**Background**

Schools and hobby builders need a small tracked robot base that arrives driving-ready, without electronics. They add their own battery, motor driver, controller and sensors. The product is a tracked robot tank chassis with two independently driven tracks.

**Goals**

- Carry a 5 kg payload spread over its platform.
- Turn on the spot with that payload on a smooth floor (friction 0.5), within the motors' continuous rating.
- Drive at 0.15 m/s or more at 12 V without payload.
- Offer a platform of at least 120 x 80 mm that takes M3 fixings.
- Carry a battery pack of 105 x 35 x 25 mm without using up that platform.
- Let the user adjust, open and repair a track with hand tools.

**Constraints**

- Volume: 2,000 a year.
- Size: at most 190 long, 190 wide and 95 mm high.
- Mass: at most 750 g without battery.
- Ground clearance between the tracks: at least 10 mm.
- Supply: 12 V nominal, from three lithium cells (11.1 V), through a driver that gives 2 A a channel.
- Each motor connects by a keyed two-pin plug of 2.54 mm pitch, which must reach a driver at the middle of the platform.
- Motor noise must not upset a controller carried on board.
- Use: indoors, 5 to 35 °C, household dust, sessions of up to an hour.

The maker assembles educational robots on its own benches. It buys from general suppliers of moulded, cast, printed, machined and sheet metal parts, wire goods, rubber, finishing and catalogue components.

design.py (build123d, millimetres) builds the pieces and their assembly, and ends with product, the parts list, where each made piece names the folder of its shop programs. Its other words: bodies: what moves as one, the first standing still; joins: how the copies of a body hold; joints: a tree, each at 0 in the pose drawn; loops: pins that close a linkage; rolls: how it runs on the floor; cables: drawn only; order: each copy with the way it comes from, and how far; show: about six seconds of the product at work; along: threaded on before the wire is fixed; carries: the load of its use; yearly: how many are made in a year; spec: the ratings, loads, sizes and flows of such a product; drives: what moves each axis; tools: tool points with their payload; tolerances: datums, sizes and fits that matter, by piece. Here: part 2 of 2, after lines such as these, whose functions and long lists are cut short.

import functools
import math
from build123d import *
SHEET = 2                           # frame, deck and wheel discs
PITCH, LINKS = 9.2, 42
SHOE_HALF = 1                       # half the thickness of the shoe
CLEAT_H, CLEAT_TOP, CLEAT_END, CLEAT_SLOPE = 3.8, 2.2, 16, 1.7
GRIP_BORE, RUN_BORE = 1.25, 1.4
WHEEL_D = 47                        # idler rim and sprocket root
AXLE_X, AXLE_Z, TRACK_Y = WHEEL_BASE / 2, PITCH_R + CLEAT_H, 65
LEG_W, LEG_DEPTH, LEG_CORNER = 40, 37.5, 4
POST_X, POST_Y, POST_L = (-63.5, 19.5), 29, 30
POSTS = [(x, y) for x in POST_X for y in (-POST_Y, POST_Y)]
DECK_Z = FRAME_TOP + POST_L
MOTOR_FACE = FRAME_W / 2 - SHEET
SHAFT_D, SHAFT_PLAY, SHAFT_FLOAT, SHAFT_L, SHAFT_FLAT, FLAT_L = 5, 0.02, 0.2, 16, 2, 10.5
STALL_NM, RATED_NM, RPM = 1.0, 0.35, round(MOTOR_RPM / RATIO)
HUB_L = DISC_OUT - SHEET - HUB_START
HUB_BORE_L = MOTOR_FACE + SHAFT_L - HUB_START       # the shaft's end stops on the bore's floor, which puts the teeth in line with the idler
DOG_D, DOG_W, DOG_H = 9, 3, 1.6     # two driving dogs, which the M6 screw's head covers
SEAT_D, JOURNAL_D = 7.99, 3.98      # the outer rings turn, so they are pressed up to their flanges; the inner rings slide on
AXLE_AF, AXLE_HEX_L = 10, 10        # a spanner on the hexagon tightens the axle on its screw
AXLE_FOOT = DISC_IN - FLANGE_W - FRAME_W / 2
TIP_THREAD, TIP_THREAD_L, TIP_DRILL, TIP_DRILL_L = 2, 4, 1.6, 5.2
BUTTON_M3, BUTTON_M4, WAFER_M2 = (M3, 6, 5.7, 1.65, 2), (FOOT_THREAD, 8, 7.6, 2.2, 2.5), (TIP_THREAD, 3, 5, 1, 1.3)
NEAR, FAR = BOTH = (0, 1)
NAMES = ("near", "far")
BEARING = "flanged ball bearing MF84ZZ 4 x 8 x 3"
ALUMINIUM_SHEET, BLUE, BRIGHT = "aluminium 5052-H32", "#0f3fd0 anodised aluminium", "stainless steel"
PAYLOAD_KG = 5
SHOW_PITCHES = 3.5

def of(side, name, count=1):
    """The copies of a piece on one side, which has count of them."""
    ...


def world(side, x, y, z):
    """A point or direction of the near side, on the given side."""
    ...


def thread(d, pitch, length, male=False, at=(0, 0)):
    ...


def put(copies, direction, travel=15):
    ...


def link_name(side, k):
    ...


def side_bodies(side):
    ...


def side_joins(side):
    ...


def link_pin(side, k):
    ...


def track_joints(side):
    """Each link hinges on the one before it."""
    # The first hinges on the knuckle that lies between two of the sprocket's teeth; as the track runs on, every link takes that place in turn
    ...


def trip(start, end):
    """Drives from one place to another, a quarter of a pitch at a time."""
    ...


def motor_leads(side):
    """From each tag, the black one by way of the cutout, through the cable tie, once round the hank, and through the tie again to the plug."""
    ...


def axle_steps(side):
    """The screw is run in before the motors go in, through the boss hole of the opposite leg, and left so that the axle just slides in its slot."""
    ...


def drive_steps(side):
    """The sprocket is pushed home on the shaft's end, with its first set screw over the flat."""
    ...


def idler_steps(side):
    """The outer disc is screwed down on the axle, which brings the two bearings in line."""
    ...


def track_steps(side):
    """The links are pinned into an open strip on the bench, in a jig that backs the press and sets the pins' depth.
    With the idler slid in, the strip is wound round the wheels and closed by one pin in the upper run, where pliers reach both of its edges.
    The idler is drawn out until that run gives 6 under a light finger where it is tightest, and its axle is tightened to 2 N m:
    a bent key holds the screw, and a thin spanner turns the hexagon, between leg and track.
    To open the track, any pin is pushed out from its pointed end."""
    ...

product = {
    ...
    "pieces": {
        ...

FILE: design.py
        "Bearing inner ring": {"bought": BEARING, "material": "steel", "finish": "steel", "grams": 0.2},
        **{name: {"bought": "ISO4762 M3x8", "finish": BRIGHT} for name in ("Standoff screw, thread lock", "Deck screw, thread lock", "Inner wheel screw, thread lock", "Outer wheel screw, thread lock")},
        "Motor screw, thread lock": {"bought": "ISO7380 M3x6", "finish": BRIGHT},
        "Axle screw, thread lock": {"bought": "ISO7380 M4x8", "finish": "blackened steel"},
        "Hub screw, thread lock": {"bought": "ISO4762 M6x12", "finish": BRIGHT},
        "Set screw, thread lock": {"bought": "ISO4026 M3x4"},
        "Retaining screw, thread lock": {"bought": "wafer-head socket screw M2 x 3", "material": BRIGHT, "finish": BRIGHT, "grams": 0.25,
                                         "threads": [thread(TIP_THREAD, 0.4, -WAFER_M2[1], male=True)]},
    },
    "bodies": {"frame": ["Frame-1"], **side_bodies(NEAR), **side_bodies(FAR)},
    "joins": side_joins(NEAR) + side_joins(FAR),
    "joints": [{"name": f"{NAMES[s]} {wheel}", "type": "hinge", "on": "frame", "moves": f"{NAMES[s]} {wheel}", "at": world(s, x, -out, AXLE_Z), "axis": [0, 1, 0]}
               for s in BOTH for wheel, x, out in (("sprocket", -AXLE_X, MOTOR_FACE), ("idler", AXLE_X, TRACK_Y))] + track_joints(NEAR) + track_joints(FAR),
    "loops": [{"between": [link_name(s, -1), link_name(s, 0)], **link_pin(s, 0)} for s in BOTH],
    "drives": [{"joint": f"{NAMES[s]} sprocket", "by": of(s, "Gearbox") + of(s, "Output shaft"), "rated": RATED_NM, "peak": STALL_NM, "speed": RPM * 360 / 60}
               for s in BOTH],
    # The cleats touch the floor, not the discs: each sprocket rolls inside its track and lays 156 mm of it a turn
    "rolls": {"along": [1, 0, 0], "wheels": [[f"{NAMES[s]} sprocket", *of(s, "Outer sprocket disc")] for s in BOTH]},
    # Turning on the spot with the payload takes 0.31 N m a side at a friction of 0.5: within the rated torque, and within the stall torque at 6 V.
    "tools": [{"on": "Deck-1", "at": [sum(POST_X) / 2, 0, DECK_Z + SHEET], "payload_kg": PAYLOAD_KG}],
    "carries": [{"on": ["Deck-1"], "newtons": round(PAYLOAD_KG * 9.81)}],
    # The chassis has no battery, switch or controller of its own; its wiring ends at two keyed 3 A plugs.
    # Motor rail: 6 to 12 V from the owner's battery, through the owner's stop switch and 3 A fuse; 0.2 A free, 1 A rated, 2.4 A with both motors stalled.
    # That fuse guards the battery lead only. The thermal cutout on each motor's can, which opens at 60 C, is there to cut off a stalled motor.
    # Near motor: channel A of the owner's dual H-bridge (2 A), Motor plug-1, red and black 0.25 mm2 leads to its two tags, the black one through Thermal cutout-1, 100 nF across the tags.
    # Far motor: channel B, Motor plug-2, likewise. It faces the other way, so the two run with opposite polarity to drive straight.
    # The leads are about 195 and 225 long, and are delivered hanked in a releasable tie. Let out, each plug goes up through the longest cross slot,
    # beside its motor, to the header on the owner's driver: over 150 of lead are free, and the middle of the deck is 120 away.
    # There is no brake, encoder or sensor, and no lead crosses a joint.
    "cables": motor_leads(NEAR) + motor_leads(FAR),
    # The leads are soldered on with the capacitors.
    "order": [{"put": ["Frame-1"]}, put(of(0, "Standoff", len(POSTS)), [0, 0, 1]), put(of(0, "Standoff screw, thread lock", len(POSTS)), [0, 0, -1], LEG_DEPTH),
              *[step for steps in (axle_steps, drive_steps, idler_steps, track_steps) for s in BOTH for step in steps(s)],
              put(["Deck-1"], [0, 0, 1]), put(of(0, "Deck screw, thread lock", len(POSTS)), [0, 0, 1])],
    "show": trip(0, SHOW_PITCHES) + trip(SHOW_PITCHES, -SHOW_PITCHES) + trip(-SHOW_PITCHES, SHOW_PITCHES) + trip(SHOW_PITCHES, 0),
    "tolerances": {
        "Track link": {"datums": [[0, 0, -SHOE_HALF], [-PITCH / 2, CLEAT_END, GRIP_BORE / 2]],       # the pin's knurl must bite in this bore
                       "features": [{"at": [-PITCH / 2, y, GRIP_BORE / 2], "size": [-0.025, 0.04]} for y in (-CLEAT_END, CLEAT_END)]},
        "Drive hub": {"general": "ISO 2768-mK", "datums": [[DOG_D / 2 + 1, 0, HUB_L], [0, -SHAFT_D / 2, 2]],
                      "features": [{"at": [0, -SHAFT_D / 2, 2], "size": "H7"}, {"at": [1, 0, HUB_BORE_L], "place": 0.1}]},
        "Idler axle": {"general": "ISO 2768-mK", "datums": [[AXLE_AF / 2 - 1, 0, 0], [JOURNAL_D / 2, 0, AXLE_FOOT + 2]],
                       "features": [{"at": [JOURNAL_D / 2, 0, AXLE_FOOT + 2], "size": "h7", "ra": 0.8}]},
        "Idler disc": {"general": "ISO 2768-mK", "datums": [[WHEEL_D / 2 - 2, 0, 0], [SEAT_D / 2, 0, SHEET / 2]],
                       "features": [{"at": [SEAT_D / 2, 0, SHEET / 2], "size": [-0.009, 0.006]}]}},      # 8 N7
    "spec": {"size": [172, 170, 84], "grams": 670,
             "volts": 12, "loads": [{"joint": f"{name} sprocket", "newton_metres": STALL_NM} for name in NAMES]},
}
